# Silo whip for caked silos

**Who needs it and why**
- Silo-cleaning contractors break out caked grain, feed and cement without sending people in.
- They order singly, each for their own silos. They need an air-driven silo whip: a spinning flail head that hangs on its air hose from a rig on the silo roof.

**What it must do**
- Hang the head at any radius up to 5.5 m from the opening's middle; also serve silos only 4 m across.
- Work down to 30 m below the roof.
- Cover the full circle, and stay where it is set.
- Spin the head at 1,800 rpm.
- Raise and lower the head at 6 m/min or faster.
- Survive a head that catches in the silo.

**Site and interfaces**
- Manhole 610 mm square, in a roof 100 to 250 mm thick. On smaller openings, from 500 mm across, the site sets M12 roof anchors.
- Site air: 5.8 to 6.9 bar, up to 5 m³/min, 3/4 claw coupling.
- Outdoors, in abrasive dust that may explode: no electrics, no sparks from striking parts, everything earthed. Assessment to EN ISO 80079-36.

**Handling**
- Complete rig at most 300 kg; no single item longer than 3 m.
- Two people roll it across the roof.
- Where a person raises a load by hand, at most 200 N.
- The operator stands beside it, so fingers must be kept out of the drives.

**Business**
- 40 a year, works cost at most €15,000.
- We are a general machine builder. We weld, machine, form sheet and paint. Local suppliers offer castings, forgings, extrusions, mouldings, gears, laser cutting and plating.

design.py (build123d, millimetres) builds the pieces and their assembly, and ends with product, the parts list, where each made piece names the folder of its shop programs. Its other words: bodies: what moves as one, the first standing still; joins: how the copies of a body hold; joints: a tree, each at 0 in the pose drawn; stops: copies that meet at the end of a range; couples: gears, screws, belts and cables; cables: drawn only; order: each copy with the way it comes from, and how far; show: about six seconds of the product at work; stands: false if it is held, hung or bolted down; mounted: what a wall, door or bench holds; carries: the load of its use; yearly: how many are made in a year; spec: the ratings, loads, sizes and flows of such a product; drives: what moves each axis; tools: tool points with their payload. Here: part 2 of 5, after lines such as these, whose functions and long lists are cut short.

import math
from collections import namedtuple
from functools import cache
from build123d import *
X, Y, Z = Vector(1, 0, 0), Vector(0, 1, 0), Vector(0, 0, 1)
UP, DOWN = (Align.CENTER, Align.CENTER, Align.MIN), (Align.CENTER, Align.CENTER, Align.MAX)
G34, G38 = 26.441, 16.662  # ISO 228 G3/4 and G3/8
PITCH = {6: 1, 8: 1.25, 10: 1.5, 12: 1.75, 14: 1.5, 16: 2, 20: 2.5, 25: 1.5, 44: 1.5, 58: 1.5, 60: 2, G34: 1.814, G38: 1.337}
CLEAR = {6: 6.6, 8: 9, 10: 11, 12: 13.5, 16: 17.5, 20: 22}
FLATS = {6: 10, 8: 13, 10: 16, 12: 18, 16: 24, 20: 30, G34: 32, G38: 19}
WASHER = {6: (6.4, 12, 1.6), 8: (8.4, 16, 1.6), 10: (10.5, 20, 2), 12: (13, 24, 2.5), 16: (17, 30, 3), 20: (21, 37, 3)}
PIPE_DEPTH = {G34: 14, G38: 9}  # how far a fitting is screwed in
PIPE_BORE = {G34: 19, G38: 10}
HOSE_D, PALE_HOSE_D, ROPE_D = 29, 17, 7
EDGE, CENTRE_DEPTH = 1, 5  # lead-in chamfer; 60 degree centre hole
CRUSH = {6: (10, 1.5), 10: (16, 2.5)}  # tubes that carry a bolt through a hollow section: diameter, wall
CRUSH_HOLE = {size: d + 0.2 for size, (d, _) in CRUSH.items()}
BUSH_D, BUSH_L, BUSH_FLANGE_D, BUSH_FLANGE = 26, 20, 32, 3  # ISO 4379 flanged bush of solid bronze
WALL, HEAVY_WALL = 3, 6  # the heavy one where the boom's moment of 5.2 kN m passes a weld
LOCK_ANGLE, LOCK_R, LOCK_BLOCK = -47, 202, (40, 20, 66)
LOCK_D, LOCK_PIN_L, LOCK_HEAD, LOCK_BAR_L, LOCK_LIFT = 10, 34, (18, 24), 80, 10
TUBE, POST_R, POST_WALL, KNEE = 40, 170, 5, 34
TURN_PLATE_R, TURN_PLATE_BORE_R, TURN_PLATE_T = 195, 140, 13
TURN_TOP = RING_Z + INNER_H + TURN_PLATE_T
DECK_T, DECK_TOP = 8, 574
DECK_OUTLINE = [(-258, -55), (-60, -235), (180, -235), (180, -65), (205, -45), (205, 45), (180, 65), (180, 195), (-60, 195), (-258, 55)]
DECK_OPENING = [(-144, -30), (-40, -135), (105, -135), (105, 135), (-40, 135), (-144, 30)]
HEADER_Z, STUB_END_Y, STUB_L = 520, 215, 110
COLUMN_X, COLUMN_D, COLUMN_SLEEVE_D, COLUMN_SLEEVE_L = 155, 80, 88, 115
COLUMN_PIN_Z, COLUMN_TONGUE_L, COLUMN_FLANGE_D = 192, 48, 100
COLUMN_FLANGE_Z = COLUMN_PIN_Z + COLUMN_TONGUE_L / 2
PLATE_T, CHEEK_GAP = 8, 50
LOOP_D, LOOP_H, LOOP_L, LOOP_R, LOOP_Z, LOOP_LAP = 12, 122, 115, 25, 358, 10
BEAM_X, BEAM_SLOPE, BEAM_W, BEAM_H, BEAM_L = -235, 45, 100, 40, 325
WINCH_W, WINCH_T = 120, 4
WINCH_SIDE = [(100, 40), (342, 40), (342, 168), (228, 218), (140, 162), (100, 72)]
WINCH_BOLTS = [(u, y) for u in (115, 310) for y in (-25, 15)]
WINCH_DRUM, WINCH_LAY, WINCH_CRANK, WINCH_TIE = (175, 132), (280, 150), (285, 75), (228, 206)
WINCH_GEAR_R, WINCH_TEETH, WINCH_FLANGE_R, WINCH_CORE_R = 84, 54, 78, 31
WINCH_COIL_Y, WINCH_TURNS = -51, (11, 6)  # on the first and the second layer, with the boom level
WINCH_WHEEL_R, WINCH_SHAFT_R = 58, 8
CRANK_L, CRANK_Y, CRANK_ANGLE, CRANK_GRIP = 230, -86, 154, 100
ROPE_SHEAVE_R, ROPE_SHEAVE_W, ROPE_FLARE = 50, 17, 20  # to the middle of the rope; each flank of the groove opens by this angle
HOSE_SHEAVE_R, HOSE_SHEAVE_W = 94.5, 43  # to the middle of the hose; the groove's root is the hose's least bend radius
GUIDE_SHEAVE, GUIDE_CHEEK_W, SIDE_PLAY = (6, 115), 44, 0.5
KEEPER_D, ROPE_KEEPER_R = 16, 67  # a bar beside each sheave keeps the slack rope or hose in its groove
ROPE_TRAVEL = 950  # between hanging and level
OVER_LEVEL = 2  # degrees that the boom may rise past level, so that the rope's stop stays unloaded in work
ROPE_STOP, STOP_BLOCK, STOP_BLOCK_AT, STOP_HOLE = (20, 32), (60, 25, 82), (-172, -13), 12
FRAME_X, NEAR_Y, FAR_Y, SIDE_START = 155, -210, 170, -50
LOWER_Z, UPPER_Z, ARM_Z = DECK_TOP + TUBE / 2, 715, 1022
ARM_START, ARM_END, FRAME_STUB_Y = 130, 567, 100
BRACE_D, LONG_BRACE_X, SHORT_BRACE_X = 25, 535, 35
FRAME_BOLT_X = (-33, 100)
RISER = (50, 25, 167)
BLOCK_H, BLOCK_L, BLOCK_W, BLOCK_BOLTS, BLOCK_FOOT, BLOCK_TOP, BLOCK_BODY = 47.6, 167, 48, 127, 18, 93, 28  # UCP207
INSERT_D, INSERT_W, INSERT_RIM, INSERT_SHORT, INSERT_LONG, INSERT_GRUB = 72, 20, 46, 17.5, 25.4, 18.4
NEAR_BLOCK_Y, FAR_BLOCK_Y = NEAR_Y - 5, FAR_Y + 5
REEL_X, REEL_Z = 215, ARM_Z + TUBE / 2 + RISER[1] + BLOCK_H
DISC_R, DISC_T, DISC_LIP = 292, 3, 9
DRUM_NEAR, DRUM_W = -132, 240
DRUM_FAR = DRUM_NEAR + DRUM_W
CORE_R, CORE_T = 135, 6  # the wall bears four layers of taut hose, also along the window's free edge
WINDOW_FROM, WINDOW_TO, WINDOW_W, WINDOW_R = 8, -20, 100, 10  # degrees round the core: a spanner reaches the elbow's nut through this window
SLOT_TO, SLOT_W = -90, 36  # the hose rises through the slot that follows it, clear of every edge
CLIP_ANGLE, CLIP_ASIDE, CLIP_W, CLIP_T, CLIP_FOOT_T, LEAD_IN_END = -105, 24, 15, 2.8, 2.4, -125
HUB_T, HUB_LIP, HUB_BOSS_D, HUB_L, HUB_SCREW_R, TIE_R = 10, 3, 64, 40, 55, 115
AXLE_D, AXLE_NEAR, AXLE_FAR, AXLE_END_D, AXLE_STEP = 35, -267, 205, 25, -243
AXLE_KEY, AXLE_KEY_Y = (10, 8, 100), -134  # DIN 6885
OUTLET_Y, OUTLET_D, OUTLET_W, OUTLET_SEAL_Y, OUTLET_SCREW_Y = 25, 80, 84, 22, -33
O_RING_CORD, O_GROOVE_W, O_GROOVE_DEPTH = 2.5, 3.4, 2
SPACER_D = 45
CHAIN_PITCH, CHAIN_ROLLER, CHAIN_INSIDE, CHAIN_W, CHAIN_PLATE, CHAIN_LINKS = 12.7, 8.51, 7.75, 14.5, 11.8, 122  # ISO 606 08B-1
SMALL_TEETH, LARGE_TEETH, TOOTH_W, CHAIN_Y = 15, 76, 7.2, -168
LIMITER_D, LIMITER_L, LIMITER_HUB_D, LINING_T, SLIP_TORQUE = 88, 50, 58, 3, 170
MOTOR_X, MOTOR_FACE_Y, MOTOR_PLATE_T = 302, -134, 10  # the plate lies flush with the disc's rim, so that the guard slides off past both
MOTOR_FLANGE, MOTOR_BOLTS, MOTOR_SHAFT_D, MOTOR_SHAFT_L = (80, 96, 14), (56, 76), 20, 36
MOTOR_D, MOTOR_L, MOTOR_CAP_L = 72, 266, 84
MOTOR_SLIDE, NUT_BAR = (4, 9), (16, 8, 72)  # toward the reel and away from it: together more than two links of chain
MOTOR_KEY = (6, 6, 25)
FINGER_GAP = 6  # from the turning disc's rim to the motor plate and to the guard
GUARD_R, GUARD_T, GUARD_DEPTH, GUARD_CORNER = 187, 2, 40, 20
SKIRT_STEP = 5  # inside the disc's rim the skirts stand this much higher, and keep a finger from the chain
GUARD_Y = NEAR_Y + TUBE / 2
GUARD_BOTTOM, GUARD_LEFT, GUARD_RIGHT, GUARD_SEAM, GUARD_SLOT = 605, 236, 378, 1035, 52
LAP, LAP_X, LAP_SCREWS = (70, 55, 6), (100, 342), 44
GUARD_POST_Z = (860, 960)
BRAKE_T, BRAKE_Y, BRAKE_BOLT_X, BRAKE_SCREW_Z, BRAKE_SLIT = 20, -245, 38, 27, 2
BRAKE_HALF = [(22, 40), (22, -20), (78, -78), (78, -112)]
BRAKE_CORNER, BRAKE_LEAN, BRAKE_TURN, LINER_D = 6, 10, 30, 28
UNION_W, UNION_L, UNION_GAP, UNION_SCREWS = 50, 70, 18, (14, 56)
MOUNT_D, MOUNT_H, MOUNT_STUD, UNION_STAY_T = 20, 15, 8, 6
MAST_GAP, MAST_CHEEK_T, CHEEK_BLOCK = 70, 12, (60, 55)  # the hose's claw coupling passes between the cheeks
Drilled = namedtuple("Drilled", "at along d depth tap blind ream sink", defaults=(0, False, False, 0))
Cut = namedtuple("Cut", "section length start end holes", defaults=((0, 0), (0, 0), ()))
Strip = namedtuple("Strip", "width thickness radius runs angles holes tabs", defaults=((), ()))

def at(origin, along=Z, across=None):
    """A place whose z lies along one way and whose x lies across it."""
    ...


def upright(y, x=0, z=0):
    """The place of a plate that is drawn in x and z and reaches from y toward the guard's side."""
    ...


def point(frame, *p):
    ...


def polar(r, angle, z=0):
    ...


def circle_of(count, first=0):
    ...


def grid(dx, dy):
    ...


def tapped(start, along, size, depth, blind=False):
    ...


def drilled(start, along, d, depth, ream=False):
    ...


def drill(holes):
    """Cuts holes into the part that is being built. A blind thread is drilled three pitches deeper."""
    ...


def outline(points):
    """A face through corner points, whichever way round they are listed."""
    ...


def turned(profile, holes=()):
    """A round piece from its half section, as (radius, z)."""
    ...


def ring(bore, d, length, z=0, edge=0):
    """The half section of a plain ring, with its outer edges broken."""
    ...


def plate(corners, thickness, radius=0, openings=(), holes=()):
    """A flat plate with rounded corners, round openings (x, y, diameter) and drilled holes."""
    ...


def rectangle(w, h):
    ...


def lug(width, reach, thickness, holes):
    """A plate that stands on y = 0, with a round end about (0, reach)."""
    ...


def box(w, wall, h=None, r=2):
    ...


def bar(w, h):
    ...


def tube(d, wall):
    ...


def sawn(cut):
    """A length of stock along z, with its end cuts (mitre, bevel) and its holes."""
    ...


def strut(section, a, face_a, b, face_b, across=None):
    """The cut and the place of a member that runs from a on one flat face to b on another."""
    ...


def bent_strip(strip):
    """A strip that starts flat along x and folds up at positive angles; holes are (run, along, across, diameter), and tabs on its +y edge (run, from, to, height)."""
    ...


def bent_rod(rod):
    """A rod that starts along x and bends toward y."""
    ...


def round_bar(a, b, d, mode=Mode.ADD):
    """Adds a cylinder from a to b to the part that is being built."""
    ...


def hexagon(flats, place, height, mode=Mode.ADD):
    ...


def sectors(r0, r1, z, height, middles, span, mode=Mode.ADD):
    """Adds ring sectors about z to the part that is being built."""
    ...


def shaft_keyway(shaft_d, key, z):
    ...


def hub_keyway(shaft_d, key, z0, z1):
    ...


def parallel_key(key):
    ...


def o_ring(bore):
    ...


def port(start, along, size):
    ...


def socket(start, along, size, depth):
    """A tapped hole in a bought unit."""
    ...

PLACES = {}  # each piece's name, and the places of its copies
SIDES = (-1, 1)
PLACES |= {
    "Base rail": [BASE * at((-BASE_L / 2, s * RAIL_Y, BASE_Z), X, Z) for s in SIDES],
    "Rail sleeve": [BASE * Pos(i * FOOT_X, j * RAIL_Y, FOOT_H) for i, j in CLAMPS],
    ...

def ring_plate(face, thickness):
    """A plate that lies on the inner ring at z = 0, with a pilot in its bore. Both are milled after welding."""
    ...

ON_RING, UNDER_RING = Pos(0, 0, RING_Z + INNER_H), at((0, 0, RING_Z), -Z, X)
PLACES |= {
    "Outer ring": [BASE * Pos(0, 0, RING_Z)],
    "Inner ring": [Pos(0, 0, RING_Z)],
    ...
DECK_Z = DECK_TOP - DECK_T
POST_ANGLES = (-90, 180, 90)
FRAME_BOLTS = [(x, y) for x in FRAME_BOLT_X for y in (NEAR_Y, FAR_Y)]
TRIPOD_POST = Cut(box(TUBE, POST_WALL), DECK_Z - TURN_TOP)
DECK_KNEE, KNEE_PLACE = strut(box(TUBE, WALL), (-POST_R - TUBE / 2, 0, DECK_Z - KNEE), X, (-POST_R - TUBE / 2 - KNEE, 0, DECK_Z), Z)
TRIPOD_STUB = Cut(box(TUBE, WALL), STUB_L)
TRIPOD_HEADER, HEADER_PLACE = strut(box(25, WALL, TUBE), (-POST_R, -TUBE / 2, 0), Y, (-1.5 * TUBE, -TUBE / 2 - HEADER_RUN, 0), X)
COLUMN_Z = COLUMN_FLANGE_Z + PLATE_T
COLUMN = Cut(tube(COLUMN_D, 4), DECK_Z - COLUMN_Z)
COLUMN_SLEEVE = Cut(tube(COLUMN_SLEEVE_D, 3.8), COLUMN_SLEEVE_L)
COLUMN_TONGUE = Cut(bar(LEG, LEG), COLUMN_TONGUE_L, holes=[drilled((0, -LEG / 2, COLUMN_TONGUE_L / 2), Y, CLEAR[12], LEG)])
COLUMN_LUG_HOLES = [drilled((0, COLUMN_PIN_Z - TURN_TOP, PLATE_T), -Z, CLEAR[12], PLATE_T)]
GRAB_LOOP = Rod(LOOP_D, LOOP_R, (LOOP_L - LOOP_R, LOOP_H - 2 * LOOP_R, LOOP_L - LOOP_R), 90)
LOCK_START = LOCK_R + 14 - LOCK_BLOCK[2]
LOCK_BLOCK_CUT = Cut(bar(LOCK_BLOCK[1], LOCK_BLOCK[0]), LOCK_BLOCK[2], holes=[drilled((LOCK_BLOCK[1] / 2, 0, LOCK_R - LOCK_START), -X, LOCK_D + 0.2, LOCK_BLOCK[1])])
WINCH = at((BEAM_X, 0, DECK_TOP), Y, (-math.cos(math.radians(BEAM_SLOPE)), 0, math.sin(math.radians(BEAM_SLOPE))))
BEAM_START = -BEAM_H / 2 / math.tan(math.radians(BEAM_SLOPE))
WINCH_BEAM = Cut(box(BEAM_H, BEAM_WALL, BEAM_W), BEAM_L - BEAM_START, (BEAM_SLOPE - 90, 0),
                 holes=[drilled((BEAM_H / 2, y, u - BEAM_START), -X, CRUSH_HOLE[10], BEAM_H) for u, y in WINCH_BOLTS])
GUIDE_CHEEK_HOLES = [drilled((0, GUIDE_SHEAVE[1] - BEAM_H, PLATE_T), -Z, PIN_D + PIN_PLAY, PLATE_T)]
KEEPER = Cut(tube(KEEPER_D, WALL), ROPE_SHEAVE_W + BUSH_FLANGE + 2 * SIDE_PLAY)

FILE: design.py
# The rope runs in a plane of its own beside the hose, under the middle of the winch's working turns
ROPE_Y = -MAST_GAP / 2 + SIDE_PLAY + BUSH_FLANGE + ROPE_SHEAVE_W / 2
GUIDE_CENTRE = point(WINCH, *GUIDE_SHEAVE, ROPE_Y)
ROPE_FALL = GUIDE_CENTRE + X * ROPE_SHEAVE_R
ROPE_STEP = ROPE_TRAVEL / 90  # for a degree of the boom
STOP_BLOCK_CUT = Cut(bar(STOP_BLOCK[1], STOP_BLOCK[0]), STOP_BLOCK[2],
                     holes=[drilled((STOP_BLOCK[1] / 2, STOP_BLOCK_AT[1] - ROPE_Y, ROPE_FALL.X - STOP_BLOCK_AT[0]), -X, STOP_HOLE, STOP_BLOCK[1])])


def make_turn_plate():
    with BuildSketch() as face:
        Circle(TURN_PLATE_R)
        Circle(TURN_PLATE_BORE_R, mode=Mode.SUBTRACT)
        with Locations((COLUMN_X - 10, 0)):
            RectangleRounded(60, 90, 10)  # land for the column's lugs
    return ring_plate(face.sketch, TURN_PLATE_T)


def make_deck():
    with BuildPart() as deck:
        add(plate(DECK_OUTLINE, DECK_T, 10, [(x, y, CLEAR[10]) for x, y in FRAME_BOLTS]))
        add(plate(DECK_OPENING, DECK_T, 20), mode=Mode.SUBTRACT)
    return deck.part


def make_tripod_post():
    return sawn(TRIPOD_POST)


def make_deck_knee():
    """It carries the heel of the winch beam into the front post."""
    return sawn(DECK_KNEE)


def make_tripod_stub():
    return sawn(TRIPOD_STUB)


def make_tripod_header():
    return sawn(TRIPOD_HEADER)


def make_column():
    return sawn(COLUMN)


def make_column_sleeve():
    return sawn(COLUMN_SLEEVE)


def make_column_flange():
    return turned(ring(20, COLUMN_FLANGE_D, PLATE_T))


def make_column_tongue():
    return sawn(COLUMN_TONGUE)


def make_column_lug():
    return lug(40, COLUMN_PIN_Z - TURN_TOP, PLATE_T, COLUMN_LUG_HOLES)


def make_grab_loop():
    return bent_rod(GRAB_LOOP)


def make_lock_block():
    return sawn(LOCK_BLOCK_CUT)


def make_slew_lock():
    """A drop pin with a cross bar."""
    r, head, high = LOCK_D / 2, LOCK_HEAD[0] / 2, LOCK_HEAD[1]
    with BuildPart() as pin:
        add(turned([(0, high), (head - EDGE, high), (head, high - EDGE), (head, 0), (r, 0), (r, EDGE - LOCK_PIN_L), (r - EDGE, -LOCK_PIN_L), (0, -LOCK_PIN_L)]))
        round_bar((-LOCK_BAR_L / 2, 0, high - head), (LOCK_BAR_L / 2, 0, high - head), 8)
    return pin.part


def make_stop_block():
    """The rope's stop meets it just past level, so that the winch's surplus pull stays in the deck and never reaches the boom."""
    return sawn(STOP_BLOCK_CUT)


def make_rope_stop():
    return turned(ring(ROPE_D, *ROPE_STOP, -ROPE_STOP[1], EDGE))


def make_winch_beam():
    return sawn(WINCH_BEAM)


def make_guide_cheek():
    return lug(GUIDE_CHEEK_W, GUIDE_SHEAVE[1] + ROPE_KEEPER_R - BEAM_H, PLATE_T, GUIDE_CHEEK_HOLES)


def make_keeper():
    return sawn(KEEPER)


def sheave(profile, root_r, groove_r, flare):
    """A grooved wheel, bored for its bushes."""
    foot = Vector(root_r + groove_r, 0) + polar(groove_r, 90 + flare)
    top = foot + polar(4 * groove_r, flare)
    with BuildPart() as wheel:
        with BuildSketch(Plane.XZ):
            add(outline(profile))
            with BuildLine():
                ThreePointArc(foot, (root_r, 0), (foot.X, -foot.Y))
                Polyline((foot.X, -foot.Y), (top.X, -top.Y), top, foot)
            make_face(mode=Mode.SUBTRACT)
        revolve(axis=Axis.Z)
    return wheel.part


def sheave_profile(rim_r, width):
    half, r = width / 2, BUSH_D / 2
    side = [(r, half - 0.5), (r + 0.5, half), (rim_r - EDGE, half), (rim_r, half - EDGE)]
    return side + [(x, -z) for x, z in side[::-1]]


ROPE_SHEAVE_PROFILE, ROPE_GROOVE = sheave_profile(ROPE_SHEAVE_R + ROPE_D, ROPE_SHEAVE_W), (ROPE_SHEAVE_R - ROPE_D / 2, ROPE_D / 2 + 0.25, ROPE_FLARE)
HOSE_SHEAVE_PROFILE, HOSE_GROOVE = sheave_profile(HOSE_SHEAVE_R + 0.5, HOSE_SHEAVE_W), (HOSE_SHEAVE_R - HOSE_D / 2, HOSE_D / 2 + 0.5, 0)


def make_rope_sheave():
    return sheave(ROPE_SHEAVE_PROFILE, *ROPE_GROOVE)


def make_hose_sheave():
    return sheave(HOSE_SHEAVE_PROFILE, *HOSE_GROOVE)


# The bought winch, in the beam's frame
WINCH_IN = WINCH_W / 2 - WINCH_T
LAY_PINION_R = math.dist(WINCH_DRUM, WINCH_LAY) - WINCH_GEAR_R - 0.5
CRANK_PINION_R = math.dist(WINCH_CRANK, WINCH_LAY) - WINCH_WHEEL_R - 0.5


def make_winch_frame():
    with BuildPart() as frame:
        for z in (-WINCH_W / 2, WINCH_IN):
            with Locations((0, 0, z)):
                add(plate(WINCH_SIDE, WINCH_T, 0, [(*c, 2 * WINCH_SHAFT_R + 0.2) for c in (WINCH_DRUM, WINCH_LAY, WINCH_CRANK)]))
        with Locations((WINCH_SIDE[0][0], BEAM_H, 0)):
            Box(WINCH_SIDE[1][0] - WINCH_SIDE[0][0], WINCH_T, WINCH_W, align=(Align.MIN, Align.MIN, Align.CENTER))
        drill([drilled((u, BEAM_H, y), Y, CLEAR[10], WINCH_T) for u, y in WINCH_BOLTS])
        round_bar((*WINCH_TIE, -WINCH_W / 2), (*WINCH_TIE, WINCH_W / 2), 10)
        for s in SIDES:
            hexagon(FLATS[8], at((*WINCH_TIE, s * WINCH_W / 2), Z * s), 6)
        for u, n in ((322, 100), (318, 140)):  # pawl and lever bolts
            hexagon(FLATS[10], at((u, n, -WINCH_W / 2), -Z), 7)
    return frame.part


def make_winch_guard():
    with BuildPart() as guard:
        with BuildSketch(Plane.XY.offset(-10)):
            with Locations(WINCH_LAY):
                Circle(WINCH_WHEEL_R + 6)
                Circle(WINCH_WHEEL_R + 4, mode=Mode.SUBTRACT)
            add(outline([WINCH_LAY, (WINCH_LAY[0] + 120, WINCH_LAY[1] + 5), (WINCH_LAY[0] + 120, WINCH_LAY[1] + 120), (WINCH_LAY[0] - 40, WINCH_LAY[1] + 120)]), mode=Mode.INTERSECT)
        extrude(amount=WINCH_IN + 10)
    return guard.part


def make_winch_lever():
    with BuildPart() as lever:
        with BuildSketch(Plane.XY.offset(-WINCH_IN)):
            add(outline([(314, 160), (334, 160), (342, 188), (445, 197), (445, 213), (322, 205)]))
        extrude(amount=12)
        fillet(lever.edges().filter_by(Axis.Z).sort_by(Axis.X)[-2:], 6)
    return lever.part


def make_winch_pawl():
    with BuildPart() as pawl:
        with Locations((238, 136, -WINCH_W / 2)):
            Box(54, 22, 8, align=DOWN)
        fillet(pawl.edges().filter_by(Axis.Z), 4)
    return pawl.part


def winch_shaft(start=-WINCH_W / 2):
    """Adds a shaft that runs through both side plates, with a nut outside the far one."""
    round_bar((0, 0, start), (0, 0, WINCH_W / 2 + 1), 2 * WINCH_SHAFT_R)
    hexagon(FLATS[12], Pos(0, 0, WINCH_W / 2 + 0.3), 8)


def make_winch_drum():
    with BuildPart() as drum:
        winch_shaft(-WINCH_W / 2 - 1)
        hexagon(FLATS[12], at((0, 0, -WINCH_W / 2 - 0.3), -Z), 8)
        round_bar((0, 0, -54), (0, 0, 30), 2 * WINCH_CORE_R)
        round_bar((0, 0, -54), (0, 0, WINCH_COIL_Y), 2 * WINCH_FLANGE_R)
        with BuildSketch(Plane.XY.offset(30)):
            flanks = ((0, 6), (0.28, 0), (0.5, 0), (0.78, 6))
            add(outline([tuple(polar(WINCH_GEAR_R - deep, (k + f) * 360 / WINCH_TEETH))[:2] for k in range(WINCH_TEETH) for f, deep in flanks]))
        extrude(amount=10)
    return drum.part


def make_rope_coil():
    with BuildPart() as coil:
        for layer, turns in enumerate(WINCH_TURNS, 1):
            r, end = WINCH_CORE_R + layer * ROPE_D, WINCH_COIL_Y + turns * ROPE_D
            with BuildSketch(Plane.XZ):
                with BuildLine():
                    Polyline((r - 2, WINCH_COIL_Y), (WINCH_CORE_R, WINCH_COIL_Y), (WINCH_CORE_R, end), (r - 2, end))
                    for z in range(WINCH_COIL_Y, end, ROPE_D):
                        ThreePointArc((r - 2, z), (r, z + ROPE_D / 2), (r - 2, z + ROPE_D))
                make_face()
            revolve(axis=Axis.Z)
    return coil.part


def make_winch_lay_shaft():
    with BuildPart() as shaft:
        winch_shaft(-WINCH_W / 2 - 1)
        round_bar((0, 0, -42), (0, 0, -8), 50)  # load brake
        round_bar((0, 0, 28), (0, 0, 43), 2 * LAY_PINION_R)
        round_bar((0, 0, 43), (0, 0, 53), 2 * WINCH_WHEEL_R)
    return shaft.part


def make_winch_crank():
    with BuildPart() as crank:
        winch_shaft(CRANK_Y)
        round_bar((0, 0, 42), (0, 0, 54), 2 * CRANK_PINION_R)
        round_bar((0, 0, CRANK_Y), (0, 0, -WINCH_W / 2 - 0.3), 28)
        with BuildSketch(Plane.XY.offset(CRANK_Y)):
            SlotCenterPoint((CRANK_L / 2, 0), (0, 0), 26)
        extrude(amount=-8)
        hexagon(FLATS[12], at((0, 0, CRANK_Y - 8), -Z), 9)
    return crank.part


def make_crank_grip():
    return turned([(0, 0), (11, 0), (14, 10), (14, CRANK_GRIP - 5), (10, CRANK_GRIP), (0, CRANK_GRIP)])


CRANK = WINCH * Pos(*WINCH_CRANK) * Rot(0, 0, CRANK_ANGLE)
CHEEK_Y = (-CHEEK_GAP / 2, CHEEK_GAP / 2 + PLATE_T)  # where upright() puts the near and the far cheek
LOCK = Rot(0, 0, LOCK_ANGLE) * Pos(LOCK_R, 0, TURN_TOP + LOCK_BLOCK[1])
PLACES |= {
    "Turn plate": [ON_RING],
    "Tripod post": [Pos(polar(POST_R, a, TURN_TOP)) for a in POST_ANGLES],
    "Tripod stub": [at((-TUBE, s * STUB_END_Y, HEADER_Z), Y * -s) for s in SIDES],
    "Tripod header": [Pos(0, 0, HEADER_Z) * Rot(a, 0, 0) * HEADER_PLACE for a in (0, 180)],
    "Deck": [Pos(0, 0, DECK_Z)],
    "Deck knee": [KNEE_PLACE],
    "Column lug": [upright(y, COLUMN_X, TURN_TOP) for y in CHEEK_Y],
    "Column tongue": [Pos(COLUMN_X, 0, COLUMN_FLANGE_Z - COLUMN_TONGUE_L)],
    "Column flange": [Pos(COLUMN_X, 0, COLUMN_FLANGE_Z)],
    "Column sleeve": [Pos(COLUMN_X, 0, COLUMN_Z)],
    "Column": [Pos(COLUMN_X, 0, COLUMN_Z)],
    "Column bolt": [upright(-CHEEK_Y[1], COLUMN_X, COLUMN_PIN_Z)],
    "Column nut": [at((COLUMN_X, CHEEK_Y[1], COLUMN_PIN_Z), Y)],
    "Grab loop": [Rot(0, 0, a + 90) * upright(-POST_R - (TUBE + LOOP_D) / 2, -LOOP_LAP, LOOP_Z) for a in POST_ANGLES[:2]],
    "Lock block": [at(polar(LOCK_START, LOCK_ANGLE, TURN_TOP + LOCK_BLOCK[1] / 2), polar(1, LOCK_ANGLE), Z)],
    "Slew lock": [LOCK * Rot(0, 0, 90)],
    "Winch beam": [WINCH * at((BEAM_START, BEAM_H / 2, 0), X, Y)],
    "Guide cheek": [WINCH * Pos(GUIDE_SHEAVE[0], BEAM_H, y - MAST_GAP / 2) for y in (-PLATE_T, KEEPER.length)],
    "Keeper": [WINCH * Pos(GUIDE_SHEAVE[0], GUIDE_SHEAVE[1] + ROPE_KEEPER_R, -MAST_GAP / 2)],
    "Stop block": [at((*STOP_BLOCK_AT, DECK_TOP + STOP_BLOCK[1] / 2), X, Z)],
    "Rope stop": [Pos(ROPE_FALL.X, ROPE_Y, DECK_TOP - OVER_LEVEL * ROPE_STEP)],
    "Winch frame": [WINCH],
    "Winch guard": [WINCH],
    "Winch lever": [WINCH],
    "Winch pawl": [WINCH],
    "Winch drum": [WINCH * Pos(*WINCH_DRUM)],
    "Rope coil": [WINCH * Pos(*WINCH_DRUM)],
    "Winch lay shaft": [WINCH * Pos(*WINCH_LAY)],
    "Winch crank": [CRANK],
    "Crank grip": [CRANK * at((CRANK_L, 0, CRANK_Y - 8), -Z)],
    "Winch bolt": [WINCH * at((u, 0, y), -Y) for u, y in WINCH_BOLTS],
    "Winch nut": [WINCH * at((u, BEAM_H + WINCH_T, y), Y) for u, y in WINCH_BOLTS],
}


# ---------------------------------------------------------------- Reel frame, drive and guard

FRAME_Y = (NEAR_Y, FAR_Y)
BLOCK_Y = (NEAR_BLOCK_Y, FAR_BLOCK_Y)
ARM_TOP, POST_FOOT = ARM_Z + TUBE / 2, UPPER_Z + TUBE / 2
LAP_SCREW_X = [[x + s * LAP_SCREWS / 2 for s in SIDES] for x in LAP_X]
SIDE_TUBE = Cut(box(TUBE, WALL), FRAME_X - TUBE / 2 - SIDE_START, holes=[drilled((TUBE / 2, 0, x - SIDE_START), -X, CRUSH_HOLE[10], TUBE) for x in FRAME_BOLT_X])
BOLT_SLEEVE, GUARD_SLEEVE = Cut(tube(*CRUSH[10]), TUBE), Cut(tube(*CRUSH[6]), TUBE)
GUARD_SCREWS = [*[(x, ARM_Z) for x in LAP_SCREW_X[1]], *[(FRAME_X, z) for z in GUARD_POST_Z]]
CROSS_TUBE = Cut(box(TUBE, WALL), FAR_Y - NEAR_Y + TUBE)
FRAME_STUB = Cut(box(TUBE, WALL), UPPER_Z - LOWER_Z - TUBE)
FAR_POST = Cut(box(TUBE, WALL), ARM_Z - UPPER_Z - TUBE)
NEAR_POST = FAR_POST._replace(holes=[drilled((0, -TUBE / 2, z - POST_FOOT), Y, CRUSH_HOLE[6], TUBE) for z in GUARD_POST_Z])
FAR_ARM = Cut(box(TUBE, WALL), ARM_END - ARM_START)
NEAR_ARM = FAR_ARM._replace(holes=[drilled((0, TUBE / 2, x - ARM_START), -Y, CRUSH_HOLE[6], TUBE) for x in LAP_SCREW_X[1]])
LONG_BRACE, LONG_BRACE_PLACE = strut(tube(BRACE_D, WALL), (FRAME_X + TUBE / 2, 0, LOWER_Z), X, (LONG_BRACE_X, 0, ARM_Z - TUBE / 2), Z)
SHORT_BRACE, SHORT_BRACE_PLACE = strut(tube(BRACE_D, WALL), (SHORT_BRACE_X, 0, LOWER_Z + TUBE / 2), Z, (FRAME_X - TUBE / 2, 0, UPPER_Z), X)
BEARING_RISER = Cut(bar(RISER[1], RISER[0]), RISER[2], holes=[tapped((RISER[1] / 2, 0, (RISER[2] + s * BLOCK_BOLTS) / 2), -X, 16, RISER[1]) for s in SIDES])
BRAKE_PAD_T, BRAKE_PAD_L = NEAR_Y - TUBE / 2 - BRAKE_Y, 2 * BRAKE_BOLT_X + 50
BRAKE_PAD = Cut(bar(30, BRAKE_PAD_T), BRAKE_PAD_L, holes=[tapped((0, BRAKE_PAD_T / 2, BRAKE_PAD_L / 2 + s * BRAKE_BOLT_X), -Y, 8, BRAKE_PAD_T) for s in SIDES])
BRAKE_JAW = BRAKE_HALF[0][0]
BRAKE_OUTLINE = BRAKE_HALF + [(-x, z) for x, z in BRAKE_HALF[::-1]]
BRAKE_BOLT_HOLES = [drilled((s * BRAKE_BOLT_X, ARM_Z - REEL_Z, BRAKE_T), -Z, CLEAR[8], BRAKE_T) for s in SIDES]
BRAKE_SCREW_HOLES = [drilled((-BRAKE_JAW, BRAKE_SCREW_Z, BRAKE_T / 2), X, CLEAR[8], BRAKE_JAW), tapped((BRAKE_JAW, BRAKE_SCREW_Z, BRAKE_T / 2), -X, 8, BRAKE_JAW)]
UNION_Y, UNION_MIDDLE = AXLE_FAR + UNION_GAP, sum(UNION_SCREWS) / 2
UNION_START = UNION_Y - FAR_Y - TUBE / 2
UNION_STAY_HOLES = [tapped((UNION_START + UNION_MIDDLE, 0, 0), Z, 6, UNION_STAY_T)]


def pitch_radius(teeth):
    return CHAIN_PITCH / 2 / math.sin(math.pi / teeth)


def chain_centres():
    """The distance between the sprockets at which the chain closes."""
    c = CHAIN_LINKS * CHAIN_PITCH / 3
    for _ in range(30):
        a = math.asin((pitch_radius(LARGE_TEETH) - pitch_radius(SMALL_TEETH)) / c)
        c = (CHAIN_LINKS - SMALL_TEETH * (0.5 - a / math.pi) - LARGE_TEETH * (0.5 + a / math.pi)) * CHAIN_PITCH / 2 / math.cos(a)
    return c


CENTRES = chain_centres()
MOTOR_Z = REEL_Z - math.sqrt(CENTRES ** 2 - (MOTOR_X - REEL_X) ** 2)
CHAIN = at((MOTOR_X, CHAIN_Y, MOTOR_Z), Y, (REEL_X - MOTOR_X, 0, REEL_Z - MOTOR_Z))
CHAIN_SLOPE = math.degrees(math.atan2(REEL_Z - MOTOR_Z, REEL_X - MOTOR_X))


def chain_pins():
    """The pins in the chain's own frame, from the small sprocket along one run and round the large one."""
    r1, r2 = pitch_radius(SMALL_TEETH), pitch_radius(LARGE_TEETH)
    a = math.degrees(math.asin((r2 - r1) / CENTRES))
    run, wrap, far = CENTRES * math.cos(math.radians(a)) / CHAIN_PITCH, LARGE_TEETH * (0.5 + a / 180), X * CENTRES
    pins = []
    for s in range(CHAIN_LINKS):
        if s < run:
            pins.append(polar(r1, 90 + a) + polar(s * CHAIN_PITCH, a))
        elif s < run + wrap:
            pins.append(far + polar(r2, 90 + a - (s - run) * 360 / LARGE_TEETH))
        elif s < 2 * run + wrap:
            pins.append(far + polar(r2, -90 - a) - polar((s - run - wrap) * CHAIN_PITCH, -a))
        else:
            pins.append(polar(r1, -90 - a - (s - 2 * run - wrap) * 360 / SMALL_TEETH))
    return pins


def in_mesh(x, z, pin, teeth):
    """The frame of a sprocket's shaft: z along the shaft, x nearly upward and at a tooth gap that takes the chain."""
    p = point(CHAIN, pin)
    return at((x, 0, z), Y, Z) * Rot(0, 0, math.degrees(math.atan2(p.X - x, p.Z - z)) % (360 / teeth))


REEL = in_mesh(REEL_X, REEL_Z, chain_pins()[CHAIN_LINKS // 2], LARGE_TEETH)
MOTOR_SHAFT = in_mesh(MOTOR_X, MOTOR_Z, chain_pins()[-1], SMALL_TEETH) * Pos(0, 0, MOTOR_FACE_Y)
MOTOR = at((MOTOR_X, MOTOR_FACE_Y, MOTOR_Z), Y, Z)
MOTOR_KEY_Z = -MOTOR_SHAFT_L / 2 - 1
MOTOR_HOLES = grid(*MOTOR_BOLTS)
MOTOR_NUT_BAR = Cut(bar(*NUT_BAR[:2]), NUT_BAR[2], holes=[tapped((0, NUT_BAR[1] / 2, (NUT_BAR[2] + s * MOTOR_BOLTS[0]) / 2), -Y, 8, NUT_BAR[1]) for s in SIDES])
MOTOR_END = MOTOR_L + MOTOR_CAP_L
MOTOR_PORTS = [port((0, 0, MOTOR_END), -Z, G38), port(polar(MOTOR_D / 2 - 2, 35, MOTOR_END - 30), polar(-1, 35), G38)]
EXHAUST_SPOUT = Vector(-MOTOR_D / 2 - 14, 0, MOTOR_END - 30)


def make_side_tube():
    return sawn(SIDE_TUBE)


def make_bolt_sleeve():
    return sawn(BOLT_SLEEVE)


def make_guard_sleeve():
    return sawn(GUARD_SLEEVE)


def make_cross_tube():
    return sawn(CROSS_TUBE)


def make_frame_stub():
    return sawn(FRAME_STUB)


def make_near_post():
    return sawn(NEAR_POST)


def make_far_post():
    return sawn(FAR_POST)


def make_near_arm():
    return sawn(NEAR_ARM)


def make_far_arm():
    return sawn(FAR_ARM)


def make_long_brace():
    return sawn(LONG_BRACE)


def make_short_brace():
    return sawn(SHORT_BRACE)


def make_bearing_riser():
    return sawn(BEARING_RISER)


def make_brake_pad():
    return sawn(BRAKE_PAD)


def make_motor_plate():
    """Its slots lie along the chain, to tension it, and it closes the guard's back up to the disc; the motor's axis is the origin."""
    root, low, axle = FRAME_X + TUBE / 2 - MOTOR_X, LOWER_Z - 12 - MOTOR_Z, Vector(REEL_X - MOTOR_X, REEL_Z - MOTOR_Z)
    right = [(on_edge(RIGHT_EDGE, z).X - MOTOR_X, z - MOTOR_Z) for z in (MOTOR_Z - 50, GUARD_POST_Z[1])]
    left = [(on_edge(LEFT_EDGE, GUARD_POST_Z[1]).X - MOTOR_X, right[1][1]), (root, POST_FOOT + FINGER_GAP - MOTOR_Z)]
    with BuildPart() as piece:
        with BuildSketch():
            add(outline([(root, low), (root + 20, low), (-55, -50), *right, *left]))
            with Locations(axle):
                Circle(DISC_R + FINGER_GAP, mode=Mode.SUBTRACT)
            with Locations(polar((MOTOR_SLIDE[0] - MOTOR_SLIDE[1]) / 2, CHAIN_SLOPE)):
                SlotCenterToCenter(sum(MOTOR_SLIDE), SMALL_HUB_D + 3, rotation=CHAIN_SLOPE, mode=Mode.SUBTRACT)
                with GridLocations(*MOTOR_BOLTS[::-1], 2, 2):
                    SlotCenterToCenter(sum(MOTOR_SLIDE), CLEAR[8], rotation=CHAIN_SLOPE, mode=Mode.SUBTRACT)
        extrude(amount=MOTOR_PLATE_T)
    return piece.part


def make_motor_nut_bar():
    """The motor's screws go into it from the open side, so the chain is tensioned with the guard on."""
    return sawn(MOTOR_NUT_BAR)


def make_union_stay():
    """Keeps the union from turning; x runs along the axle from the far arm, y up from the axle."""
    arm, start = ARM_Z - REEL_Z, UNION_START
    corners = [(0, arm - 15), (50, arm - 15), (start + UNION_L, -30), (start + UNION_L, 20), (start, 20), (start - 12, arm + 15), (0, arm + 15)]
    return plate(corners, UNION_STAY_T, 0, [(start + s, 0, CLEAR[6]) for s in UNION_SCREWS], UNION_STAY_HOLES)


def make_axle_clamp():
    """A parking clamp of some 40 N m for the drum without its head. It is open in work, when the gearmotor's brake holds the head."""
    with BuildPart() as clamp:
        add(plate(BRAKE_OUTLINE, BRAKE_T, BRAKE_CORNER, [(0, 0, LINER_D)], [*BRAKE_BOLT_HOLES, *BRAKE_SCREW_HOLES]))
        Box(BRAKE_SLIT, BRAKE_HALF[0][1], BRAKE_T, align=(Align.CENTER, Align.MIN, Align.MIN), mode=Mode.SUBTRACT)
    return clamp.part


def make_clamp_liner():
    """Its butt joint lies in line with the clamp's slit."""
    with BuildPart() as liner:
        add(turned(ring(AXLE_END_D, LINER_D + 0.04, BRAKE_T, edge=0.6)))
        Box(BRAKE_SLIT / 2, LINER_D, BRAKE_T, align=(Align.CENTER, Align.MIN, Align.MIN), mode=Mode.SUBTRACT)
    return liner.part


def ball_lever(hub_d, hub_l, reach, lean):
    """A hub that stands on z = 0, and a rod with a ball knob that leans away from it along x."""
    root = Vector(0, 0, hub_l - 9)
    knob = root + Vector(math.cos(math.radians(lean)), 0, math.sin(math.radians(lean))) * reach
    with BuildPart() as lever:
        add(turned(ring(0, hub_d, hub_l, edge=1.5)))
        round_bar(root, knob, 8)
        with Locations(knob):
            Sphere(12.5)
    return lever.part


def make_clamp_lever():
    with BuildPart() as lever:
        add(ball_lever(22, 34, 82, 14))
        Cylinder(4, 40, align=DOWN)
    return lever.part


def make_pillow_block():
    hub = BLOCK_TOP - BLOCK_H
    with BuildPart() as housing:
        with BuildSketch():
            RectangleRounded(BLOCK_L, BLOCK_W, 14)
            with Locations(*[(s * BLOCK_BOLTS / 2, 0) for s in SIDES]):
                SlotOverall(21, 17, mode=Mode.SUBTRACT)
        extrude(amount=BLOCK_FOOT)
        with BuildSketch(Plane.XZ):
            with Locations((0, BLOCK_H)):
                Circle(hub)
            add(outline([(-hub - 2, 1), (hub + 2, 1), (hub, BLOCK_H), (-hub, BLOCK_H)]))
        extrude(amount=BLOCK_BODY / 2, both=True)
        round_bar((0, 0, BLOCK_H), Vector(0, 0, BLOCK_H) + Vector(0.64, 0, 0.77) * (hub + 8), 6)  # grease nipple
        round_bar((0, -BLOCK_W, BLOCK_H), (0, BLOCK_W, BLOCK_H), INSERT_RIM + 0.1, Mode.SUBTRACT)
        for s in SIDES:
            round_bar((0, s * INSERT_W / 2, BLOCK_H), (0, s * BLOCK_W, BLOCK_H), INSERT_D - 4, Mode.SUBTRACT)
    return housing.part


INSERT_SOCKETS = [socket((INSERT_RIM / 2, 0, INSERT_GRUB), -X, 8, (INSERT_RIM - AXLE_D) / 2 + 1)]


def make_pillow_block_ring():
    return turned(ring(AXLE_D, INSERT_RIM, INSERT_SHORT + INSERT_LONG, -INSERT_SHORT, 0.6), INSERT_SOCKETS)


def plate_wheel(teeth, bore):
    r, seat = pitch_radius(teeth), CHAIN_ROLLER / 2 + 0.12
    with BuildPart() as wheel:
        with BuildSketch(mode=Mode.PRIVATE) as gap:
            Circle(seat)
            a = polar(seat, 125)
            b = a + polar(9, 35)
            add(outline([(a.X, a.Y), (b.X, b.Y), (b.X, -b.Y), (a.X, -a.Y)]))
        with BuildSketch(Plane.XY.offset(-TOOTH_W / 2)):
            Circle(r + 2)
            with PolarLocations(r, teeth):
                add(gap.sketch, mode=Mode.SUBTRACT)
        extrude(amount=TOOTH_W)
        Hole(bore / 2)
    return wheel.part


SMALL_HUB_D, SMALL_HUB_L = 45, 28
SMALL_SOCKETS = [socket((-SMALL_HUB_D / 2, 0, SMALL_HUB_L / 2), X, 6, (SMALL_HUB_D - MOTOR_SHAFT_D) / 2 + 1)]
LIMITER_END = DRUM_NEAR - DISC_T - CHAIN_Y  # from the middle of the sprocket
LINING_FACE = TOOTH_W / 2 + LINING_T
LIMITER_NUT_H = LIMITER_END - LINING_FACE - 2


def make_small_sprocket():
    with BuildPart() as wheel:
        add(plate_wheel(SMALL_TEETH, MOTOR_SHAFT_D))
        add(turned(ring(MOTOR_SHAFT_D, SMALL_HUB_D, SMALL_HUB_L - TOOTH_W / 2)))
        hub_keyway(MOTOR_SHAFT_D, MOTOR_KEY, -TOOTH_W, SMALL_HUB_L)
        drill(SMALL_SOCKETS)
    return wheel.part


def make_large_sprocket():
    return plate_wheel(LARGE_TEETH, LIMITER_HUB_D + 0.06)


def make_friction_lining():
    return turned(ring(LIMITER_HUB_D + 0.4, LIMITER_D, LINING_T, TOOTH_W / 2))


def make_torque_limiter():
    """The flanged hub that carries the plate wheel."""
    r, hub, start = LIMITER_D / 2, LIMITER_HUB_D / 2, LIMITER_END - LIMITER_L
    with BuildPart() as limiter:
        add(turned([(AXLE_D / 2, start), (r - EDGE, start), (r, start + EDGE), (r, -LINING_FACE), (hub, -LINING_FACE), (hub, LIMITER_END), (AXLE_D / 2, LIMITER_END)]))
        hub_keyway(AXLE_D, AXLE_KEY, start, LIMITER_END)
    return limiter.part


def make_limiter_nut():
    r, hub = LIMITER_D / 2, LIMITER_HUB_D / 2
    return turned([(hub, 0), (r, 0), (r, 5), (r - 8, 5), (r - 3, 9), (r - 8, 13), (r - 6, 13), (r - 6, LIMITER_NUT_H), (hub, LIMITER_NUT_H)])


def make_roller_chain():
    pins, waist = chain_pins(), 0.3 * CHAIN_PLATE
    links = [Location((p + q) / 2, math.degrees(math.atan2(q.Y - p.Y, q.X - p.X))) for p, q in zip(pins, pins[1:] + pins[:1])]
    with BuildPart() as chain:
        with BuildSketch(*[Plane.XY.offset(s * (CHAIN_W + CHAIN_INSIDE) / 4) for s in SIDES]):
            with Locations(*pins):
                Circle(CHAIN_PLATE / 2)
            with Locations(*links):
                Rectangle(CHAIN_PITCH / 2 + 1, 2 * waist)
        extrude(amount=(CHAIN_W - CHAIN_INSIDE) / 4, both=True)
        with Locations(*pins):
            Cylinder(CHAIN_ROLLER / 2, CHAIN_INSIDE)
    return chain.part


def make_reel_gearmotor():
    """Flange, planetary gearbox, brake and vane motor in one barrel."""
    r = MOTOR_D / 2
    with BuildPart() as motor:
        add(plate(rectangle(*MOTOR_FLANGE[:2]), MOTOR_FLANGE[2], 8, [(x, y, CLEAR[8]) for x, y in MOTOR_HOLES]))
        add(turned([(0, MOTOR_FLANGE[2]), (r + 2, MOTOR_FLANGE[2]), (r + 2, 130), (r, 134), (r, MOTOR_L - 34),
                    (r + 1.5, MOTOR_L - 34), (r + 1.5, MOTOR_L - 14), (r, MOTOR_L - 14), (r, MOTOR_L), (0, MOTOR_L)]))
        round_bar((0, 0, 0), (0, 0, 60), MOTOR_SHAFT_D + 0.06, Mode.SUBTRACT)
    return motor.part

def make_reel_motor_cap():
    r = MOTOR_D / 2 - 4
    with BuildPart() as cap:
        add(turned([(0, MOTOR_L), (r, MOTOR_L), (r, MOTOR_END - 6), (r - 6, MOTOR_END), (0, MOTOR_END)]))
        round_bar(MOTOR_PORTS[1].at, (0, 0, MOTOR_END - 30), 26)
        round_bar(EXHAUST_SPOUT, (0, 0, MOTOR_END - 30), 28)
        drill(MOTOR_PORTS)
    return cap.part


def make_reel_motor_shaft():
    with BuildPart() as shaft:
        add(turned(ring(0, MOTOR_SHAFT_D, MOTOR_SHAFT_L + 59.9, -MOTOR_SHAFT_L, 0.5)))
        shaft_keyway(MOTOR_SHAFT_D, MOTOR_KEY, MOTOR_KEY_Z)
    return shaft.part


def make_exhaust_bag():
    """A felt sock over the motor's exhaust that muffles it and catches the oil."""
    rows = [((10, 0), (-1, 0), 18), ((-14, -2), (-1, -0.2), 24), ((-48, -36), (-0.7, -1), 36), ((-62, -100), (0, -1), 42), ((-56, -160), (0.2, -1), 38), ((-50, -188), (0.2, -1), 18)]
    with BuildPart() as bag:
        for (x, z), (dx, dz), r in rows:
            with BuildSketch(Plane(at((x, 0, z), (dx, 0, dz), Y))):
                Circle(r)
        loft()
        round_bar((0, 0, 0), (12, 0, 0), 28, Mode.SUBTRACT)
    return bag.part


def make_small_key():
    return parallel_key(MOTOR_KEY)


def guard_edge(corner_x, side):
    """The point where a straight edge from a bottom corner meets the round top, and that edge's way upward."""
    corner, centre = Vector(corner_x, GUARD_BOTTOM), Vector(REEL_X, REEL_Z)
    d = corner - centre
    touch = centre + polar(GUARD_R, math.degrees(math.atan2(d.Y, d.X) + side * math.acos(GUARD_R / d.length)))
    return corner, touch, (touch - corner).normalized()


def on_edge(edge, z):
    return edge[0] + edge[2] * ((z - GUARD_BOTTOM) / edge[2].Y)


LEFT_EDGE, RIGHT_EDGE = guard_edge(GUARD_LEFT, -1), guard_edge(GUARD_RIGHT, 1)
LEFT_TURN, RIGHT_TURN = (math.degrees(math.acos(s * e[2].X)) for s, e in zip(SIDES, (LEFT_EDGE, RIGHT_EDGE)))
LOW_SEAM, HIGH_SEAM = ([on_edge(e, GUARD_SEAM + s * 0.5) for e in (LEFT_EDGE, RIGHT_EDGE)] for s in SIDES)
SET_BACK = [GUARD_CORNER * math.tan(math.radians(a / 2)) for a in (LEFT_TURN, RIGHT_TURN)]
SKIRT_W = GUARD_DEPTH - GUARD_T
SKIRT_RUNS = ((LOW_SEAM[0] - LEFT_EDGE[0]).length - SET_BACK[0], GUARD_RIGHT - GUARD_LEFT - sum(SET_BACK), (LOW_SEAM[1] - RIGHT_EDGE[0]).length - SET_BACK[1])
STEP_RUNS = [math.sqrt((DISC_R - DISC_T - FINGER_GAP) ** 2 - GUARD_R ** 2) - (seam - e[1]).length for seam, e in zip(LOW_SEAM, (LEFT_EDGE, RIGHT_EDGE))]
LOWER_SKIRT = Strip(SKIRT_W, GUARD_T, GUARD_CORNER - GUARD_T, SKIRT_RUNS, (LEFT_TURN, RIGHT_TURN),
                    tabs=[(0, 0, STEP_RUNS[0], SKIRT_STEP), (2, SKIRT_RUNS[2] - STEP_RUNS[1], SKIRT_RUNS[2], SKIRT_STEP)])
UPPER_SKIRT = Strip(SKIRT_W + SKIRT_STEP, GUARD_T, GUARD_R - GUARD_T, ((RIGHT_EDGE[1] - HIGH_SEAM[1]).length, (LEFT_EDGE[1] - HIGH_SEAM[0]).length), (360 - LEFT_TURN - RIGHT_TURN,))
LAP_HOLES = [tapped((s * LAP_SCREWS / 2, 15 - LAP[1] / 2, LAP[2]), -Z, 6, LAP[2]) for s in SIDES]
GUARD_NUT_HOLES = [tapped((0, z - sum(GUARD_POST_Z) / 2, LAP[2]), -Z, 6, LAP[2]) for z in GUARD_POST_Z]


def make_lower_guard():
    with BuildPart() as guard:
        with BuildSketch() as face:
            add(outline([tuple(p)[:2] for p in (LEFT_EDGE[0], RIGHT_EDGE[0], LOW_SEAM[1], LOW_SEAM[0])]))
            fillet(face.vertices().sort_by(Axis.Y)[:2], GUARD_CORNER)
            with Locations(*[(x, ARM_Z) for xs in LAP_SCREW_X for x in xs], *[(FRAME_X, z) for z in GUARD_POST_Z]):
                Circle(CLEAR[6] / 2, mode=Mode.SUBTRACT)
        extrude(amount=GUARD_T)
    return guard.part


def make_upper_guard():
    with BuildPart() as guard:
        with BuildSketch():
            with BuildLine():
                Polyline(LEFT_EDGE[1], HIGH_SEAM[0], HIGH_SEAM[1], RIGHT_EDGE[1])
                ThreePointArc(RIGHT_EDGE[1], (REEL_X, REEL_Z + GUARD_R), LEFT_EDGE[1])
            make_face()
            SlotCenterPoint((REEL_X, GUARD_SEAM), (REEL_X, REEL_Z), GUARD_SLOT, mode=Mode.SUBTRACT)
        extrude(amount=GUARD_T)
    return guard.part


def make_lower_skirt():
    return bent_strip(LOWER_SKIRT)


def make_upper_skirt():
    return bent_strip(UPPER_SKIRT)


def make_guard_lap():
    return plate(rectangle(*LAP[:2]), LAP[2], 5, holes=LAP_HOLES)


def make_guard_nut_bar():
    return plate(rectangle(24, GUARD_POST_Z[1] - GUARD_POST_Z[0] + 24), LAP[2], 5, holes=GUARD_NUT_HOLES)


def skirt_place(skirt, start, heading):
    return at((start.X, GUARD_Y + GUARD_T + skirt.width / 2, start.Y), (-heading.Y, 0, heading.X), (heading.X, 0, heading.Y))


BRAKE_LEVER = at((REEL_X - BRAKE_JAW - PITCH[8] * BRAKE_TURN / 360, BRAKE_Y - BRAKE_T / 2, REEL_Z + BRAKE_SCREW_Z), -X, Z) * Rot(0, 0, BRAKE_LEAN)
MOTOR_ELBOWS = [MOTOR * at(MOTOR_PORTS[0].at, Z, -X), MOTOR * at(MOTOR_PORTS[1].at, -MOTOR_PORTS[1].along, Z)]
PLACES |= {
    "Side tube": [at((SIDE_START, y, LOWER_Z), X, Z) for y in FRAME_Y],
    "Bolt sleeve": [*[WINCH * at((u, 0, y), Y) for u, y in WINCH_BOLTS], *[Pos(x, y, DECK_TOP) for x, y in FRAME_BOLTS]],
    "Guard sleeve": [upright(GUARD_Y, x, z) for x, z in GUARD_SCREWS],
    "Cross tube": [at((FRAME_X, NEAR_Y - TUBE / 2, z), Y) for z in (LOWER_Z, UPPER_Z)],
    "Frame stub": [Pos(FRAME_X, s * FRAME_STUB_Y, LOWER_Z + TUBE / 2) for s in SIDES],
    "Near post": [Pos(FRAME_X, NEAR_Y, POST_FOOT)],
    "Far post": [Pos(FRAME_X, FAR_Y, POST_FOOT)],
    "Near arm": [at((ARM_START, NEAR_Y, ARM_Z), X, Z)],
    "Far arm": [at((ARM_START, FAR_Y, ARM_Z), X, Z)],
    "Long brace": [Pos(0, y, 0) * LONG_BRACE_PLACE for y in FRAME_Y],
    "Short brace": [Pos(0, y, 0) * SHORT_BRACE_PLACE for y in FRAME_Y],
    "Bearing riser": [at((REEL_X - RISER[2] / 2, y, ARM_TOP + RISER[1] / 2), X, Z) for y in BLOCK_Y],
    "Brake pad": [at((REEL_X - BRAKE_PAD_L / 2, BRAKE_Y + BRAKE_PAD_T / 2, ARM_Z), X, Z)],
    "Motor plate": [upright(MOTOR_FACE_Y, MOTOR_X, MOTOR_Z)],
    "Union stay": [at((REEL_X - UNION_W / 2 - MOUNT_H - UNION_STAY_T, FAR_Y + TUBE / 2, REEL_Z), X, Y)],
    "Frame bolt": [Pos(x, y, LOWER_Z + TUBE / 2) if x < 0 else at((x, y, DECK_Z), -Z) for x, y in FRAME_BOLTS],
    "Frame nut": [at((x, y, DECK_Z), -Z) if x < 0 else Pos(x, y, LOWER_Z + TUBE / 2) for x, y in FRAME_BOLTS],
    "Pillow block": [Pos(REEL_X, y, REEL_Z - BLOCK_H) for y in BLOCK_Y],
    "Block washer": [Pos(REEL_X + s * BLOCK_BOLTS / 2, y, REEL_Z - BLOCK_H + BLOCK_FOOT) for y in BLOCK_Y for s in SIDES],
    "Block bolt": [Pos(REEL_X + s * BLOCK_BOLTS / 2, y, REEL_Z - BLOCK_H + BLOCK_FOOT + WASHER[16][2]) for y in BLOCK_Y for s in SIDES],
    **{name: [upright(BRAKE_Y, REEL_X, REEL_Z)] for name in ("Axle clamp", "Clamp liner")},
    "Clamp washer": [upright(BRAKE_Y - BRAKE_T, REEL_X + s * BRAKE_BOLT_X, ARM_Z) for s in SIDES],
    "Clamp bolt": [upright(BRAKE_Y - BRAKE_T - WASHER[8][2], REEL_X + s * BRAKE_BOLT_X, ARM_Z) for s in SIDES],
    "Clamp lever": [BRAKE_LEVER],
    "Reel gearmotor": [MOTOR],
    "Reel motor cap": [MOTOR],
    "Reel motor shaft": [MOTOR_SHAFT],
    "Exhaust bag": [MOTOR * Pos(EXHAUST_SPOUT)],
    "Motor nut bar": [MOTOR * at((-NUT_BAR[2] / 2, s * MOTOR_BOLTS[1] / 2, -MOTOR_PLATE_T - NUT_BAR[1] / 2), X, Y) for s in SIDES],
    "Motor washer": [MOTOR * Pos(x, y, MOTOR_FLANGE[2]) for x, y in MOTOR_HOLES],
    "Motor screw": [MOTOR * Pos(x, y, MOTOR_FLANGE[2] + WASHER[8][2]) for x, y in MOTOR_HOLES],
    "Small sprocket": [MOTOR_SHAFT * Pos(0, 0, CHAIN_Y - MOTOR_FACE_Y)],
    "Roller chain": [CHAIN],
    "Lower guard": [upright(GUARD_Y + GUARD_T)],
    "Upper guard": [upright(GUARD_Y + GUARD_T)],
    "Lower skirt": [skirt_place(LOWER_SKIRT, LOW_SEAM[0], -LEFT_EDGE[2])],
    "Upper skirt": [skirt_place(UPPER_SKIRT, HIGH_SEAM[1], RIGHT_EDGE[2])],
    "Guard lap": [upright(GUARD_Y + GUARD_T + LAP[2], x, ARM_Z + LAP[1] / 2 - 15) for x in LAP_X],
    "Guard nut bar": [upright(GUARD_Y + GUARD_T + LAP[2], FRAME_X, sum(GUARD_POST_Z) / 2)],
    "Short guard screw": [upright(GUARD_Y, x, ARM_Z) for x in LAP_SCREW_X[0]],
    "Long guard screw": [upright(GUARD_Y - TUBE, x, z) for x, z in GUARD_SCREWS],
}


# ---------------------------------------------------------------- Reel: z runs along the axle, as y does in the rig

TIE_ANGLES, HUB_SCREW_ANGLES = circle_of(3, 30), circle_of(6, 30)  # six tie holes too, so that one disc and one hub serve both ends
HUB_R, CORE_L = CORE_R - CORE_T - 0.4, DRUM_W - 2 * HUB_LIP  # the tie rods clamp the core between the hubs' lips
HUB_PROFILE = [(AXLE_D / 2, HUB_L - EDGE), (AXLE_D / 2 + EDGE, HUB_L), (HUB_BOSS_D / 2 - EDGE, HUB_L), (HUB_BOSS_D / 2, HUB_L - EDGE), (HUB_BOSS_D / 2, HUB_T),
               (HUB_R - EDGE, HUB_T), (HUB_R, HUB_T - EDGE), (HUB_R, HUB_LIP), (CORE_R, HUB_LIP), (CORE_R, 0), (AXLE_D / 2 + EDGE, 0), (AXLE_D / 2, EDGE)]
HUB_HOLES = [*[tapped(polar(HUB_SCREW_R, a), Z, 8, HUB_T) for a in HUB_SCREW_ANGLES], *[drilled(polar(TIE_R, a), Z, CLEAR[8], HUB_T) for a in HUB_SCREW_ANGLES]]
DISC_HOLES = [*[drilled(polar(HUB_SCREW_R, a), -Z, CLEAR[8], DISC_T) for a in HUB_SCREW_ANGLES], *[drilled(polar(TIE_R, a), -Z, CLEAR[8], DISC_T) for a in HUB_SCREW_ANGLES]]
DISC_BORE = AXLE_D + 9
AXLE_R, AXLE_END_R = AXLE_D / 2 - 0.025, AXLE_END_D / 2 - 0.02
AXLE_GROOVES = [OUTLET_Y + s * OUTLET_SEAL_Y for s in SIDES]
AXLE_PROFILE = [(0, AXLE_FAR), (AXLE_R - EDGE, AXLE_FAR), (AXLE_R, AXLE_FAR - EDGE), (AXLE_R, AXLE_STEP + EDGE), (AXLE_R - EDGE, AXLE_STEP),
                (AXLE_END_R, AXLE_STEP), (AXLE_END_R, AXLE_NEAR + EDGE), (AXLE_END_R - EDGE, AXLE_NEAR), (0, AXLE_NEAR)]
AXLE_BORE = Drilled(Z * AXLE_FAR, -Z, PIPE_BORE[G34], AXLE_FAR - OUTLET_Y + 12, blind=True)
AXLE_THREAD = tapped(Z * AXLE_FAR, -Z, G34, PIPE_DEPTH[G34] + 4, blind=True)
AXLE_OUTLET = drilled((AXLE_D / 2, 0, OUTLET_Y), -X, PIPE_BORE[G34] - 1, AXLE_D / 2 - 2)
OUTLET_PROFILE = [(AXLE_D / 2, OUTLET_W / 2 - 2), (AXLE_D / 2 + EDGE, OUTLET_W / 2), *ring(0, OUTLET_D, OUTLET_W, -OUTLET_W / 2, EDGE)[1:-1],
                  (AXLE_D / 2 + EDGE, -OUTLET_W / 2), (AXLE_D / 2, 2 - OUTLET_W / 2)]
OUTLET_HOLES = [tapped((OUTLET_D / 2, 0, 0), -X, G34, 29), tapped((-OUTLET_D / 2, 0, OUTLET_SCREW_Y), X, 8, 24)]
OUTLET_RECESS = [(AXLE_D / 2, 18), (AXLE_D / 2 + 1, 14), (AXLE_D / 2 + 1, -14), (AXLE_D / 2, -18)]  # lets the O-ring pass the port
NEAR_SPACER = Cut(tube(SPACER_D, 4.5), DRUM_NEAR - DISC_T - LIMITER_L - NEAR_BLOCK_Y - INSERT_SHORT)
FAR_SPACER = Cut(tube(SPACER_D + 5, 7), FAR_BLOCK_Y - INSERT_SHORT - DRUM_FAR - DISC_T)
TIE_ROD_L = DRUM_W + 30
UNION_INLET = port((-UNION_W / 2, 0, UNION_L - 22), X, G34)
UNION_SOCKETS = [UNION_INLET, *[socket((0, -UNION_W / 2, s), Y, 6, 9) for s in UNION_SCREWS]]
UNION_EARTH = socket((UNION_W / 2, 0, UNION_MIDDLE), -X, 6, 9)
CORE_OUTLET = OUTLET_Y - DRUM_NEAR - HUB_LIP
CLIP_HOLE = drilled(polar(CORE_R, CLIP_ANGLE, CORE_OUTLET - CLIP_ASIDE), polar(-1, CLIP_ANGLE), CLEAR[6], 2 * CORE_T)
CLIP_R = HOSE_D / 2 + CLIP_T


def make_reel_disc():
    """A spun disc whose rim curls away from the hose."""
    flat = DISC_R - DISC_T - DISC_LIP
    with BuildPart() as disc:
        with BuildSketch(Plane.XZ):
            with BuildLine():
                Polyline((flat, 0), (DISC_BORE / 2, 0), (DISC_BORE / 2, -DISC_T), (flat, -DISC_T))
                TangentArc((flat, -DISC_T), (DISC_R, DISC_LIP), tangent=X)
                Line((DISC_R, DISC_LIP), (DISC_R - DISC_T, DISC_LIP))
                TangentArc((flat, 0), (DISC_R - DISC_T, DISC_LIP), tangent=X)
            make_face()
        revolve(axis=Axis.Z)
        drill(DISC_HOLES)
    return disc.part


def make_reel_core():
    with BuildPart() as core:
        add(turned(ring(2 * (CORE_R - CORE_T), 2 * CORE_R, CORE_L)))
        for start, end, width in ((WINDOW_FROM, WINDOW_TO, WINDOW_W), (WINDOW_FROM, SLOT_TO, SLOT_W)):
            sectors(CORE_R - 2 * CORE_T, CORE_R + CORE_T, CORE_OUTLET - width / 2, width, [(start + end) / 2], start - end, Mode.SUBTRACT)
        fillet(core.edges().filter_by(GeomType.LINE).filter_by(Plane.XY).filter_by_position(Axis.Z, EDGE, CORE_L - EDGE), WINDOW_R)
        drill([CLIP_HOLE])
    return core.part


def make_hose_clip():
    """It holds the first turn on the core, and keeps the hose's pull off the elbow."""
    with BuildPart() as clip:
        with BuildSketch(Plane.XZ):
            with Locations((-CLIP_W / 2, 0)):
                Rectangle(CLIP_ASIDE + CLIP_W, CLIP_FOOT_T, align=(Align.MIN, Align.MIN))
            with Locations((CLIP_ASIDE, CLIP_R + 0.1)):
                Circle(CLIP_R)
                Circle(HOSE_D / 2, mode=Mode.SUBTRACT)
        extrude(amount=CLIP_W / 2, both=True)
        Hole(CLEAR[6] / 2)
    return clip.part


def make_reel_hub():
    with BuildPart() as hub:
        add(turned(HUB_PROFILE, HUB_HOLES))
        hub_keyway(AXLE_D, AXLE_KEY, 0, HUB_L)
    return hub.part


def make_reel_axle():
    with BuildPart() as axle:
        add(turned(AXLE_PROFILE, [AXLE_BORE, AXLE_THREAD, AXLE_OUTLET]))
        for z in AXLE_GROOVES:
            add(turned(ring(AXLE_D - 2 * O_GROOVE_DEPTH, AXLE_D + 2, O_GROOVE_W, z - O_GROOVE_W / 2)), mode=Mode.SUBTRACT)
        shaft_keyway(AXLE_D, AXLE_KEY, AXLE_KEY_Y)
    return axle.part


def make_axle_key():
    return parallel_key(AXLE_KEY)


def make_axle_o_ring():
    return o_ring(AXLE_D - 2 * O_GROOVE_DEPTH)


def make_outlet_collar():
    return turned(OUTLET_PROFILE + OUTLET_RECESS[::-1], OUTLET_HOLES)


def make_near_spacer():
    return sawn(NEAR_SPACER)


def make_far_spacer():
    return sawn(FAR_SPACER)
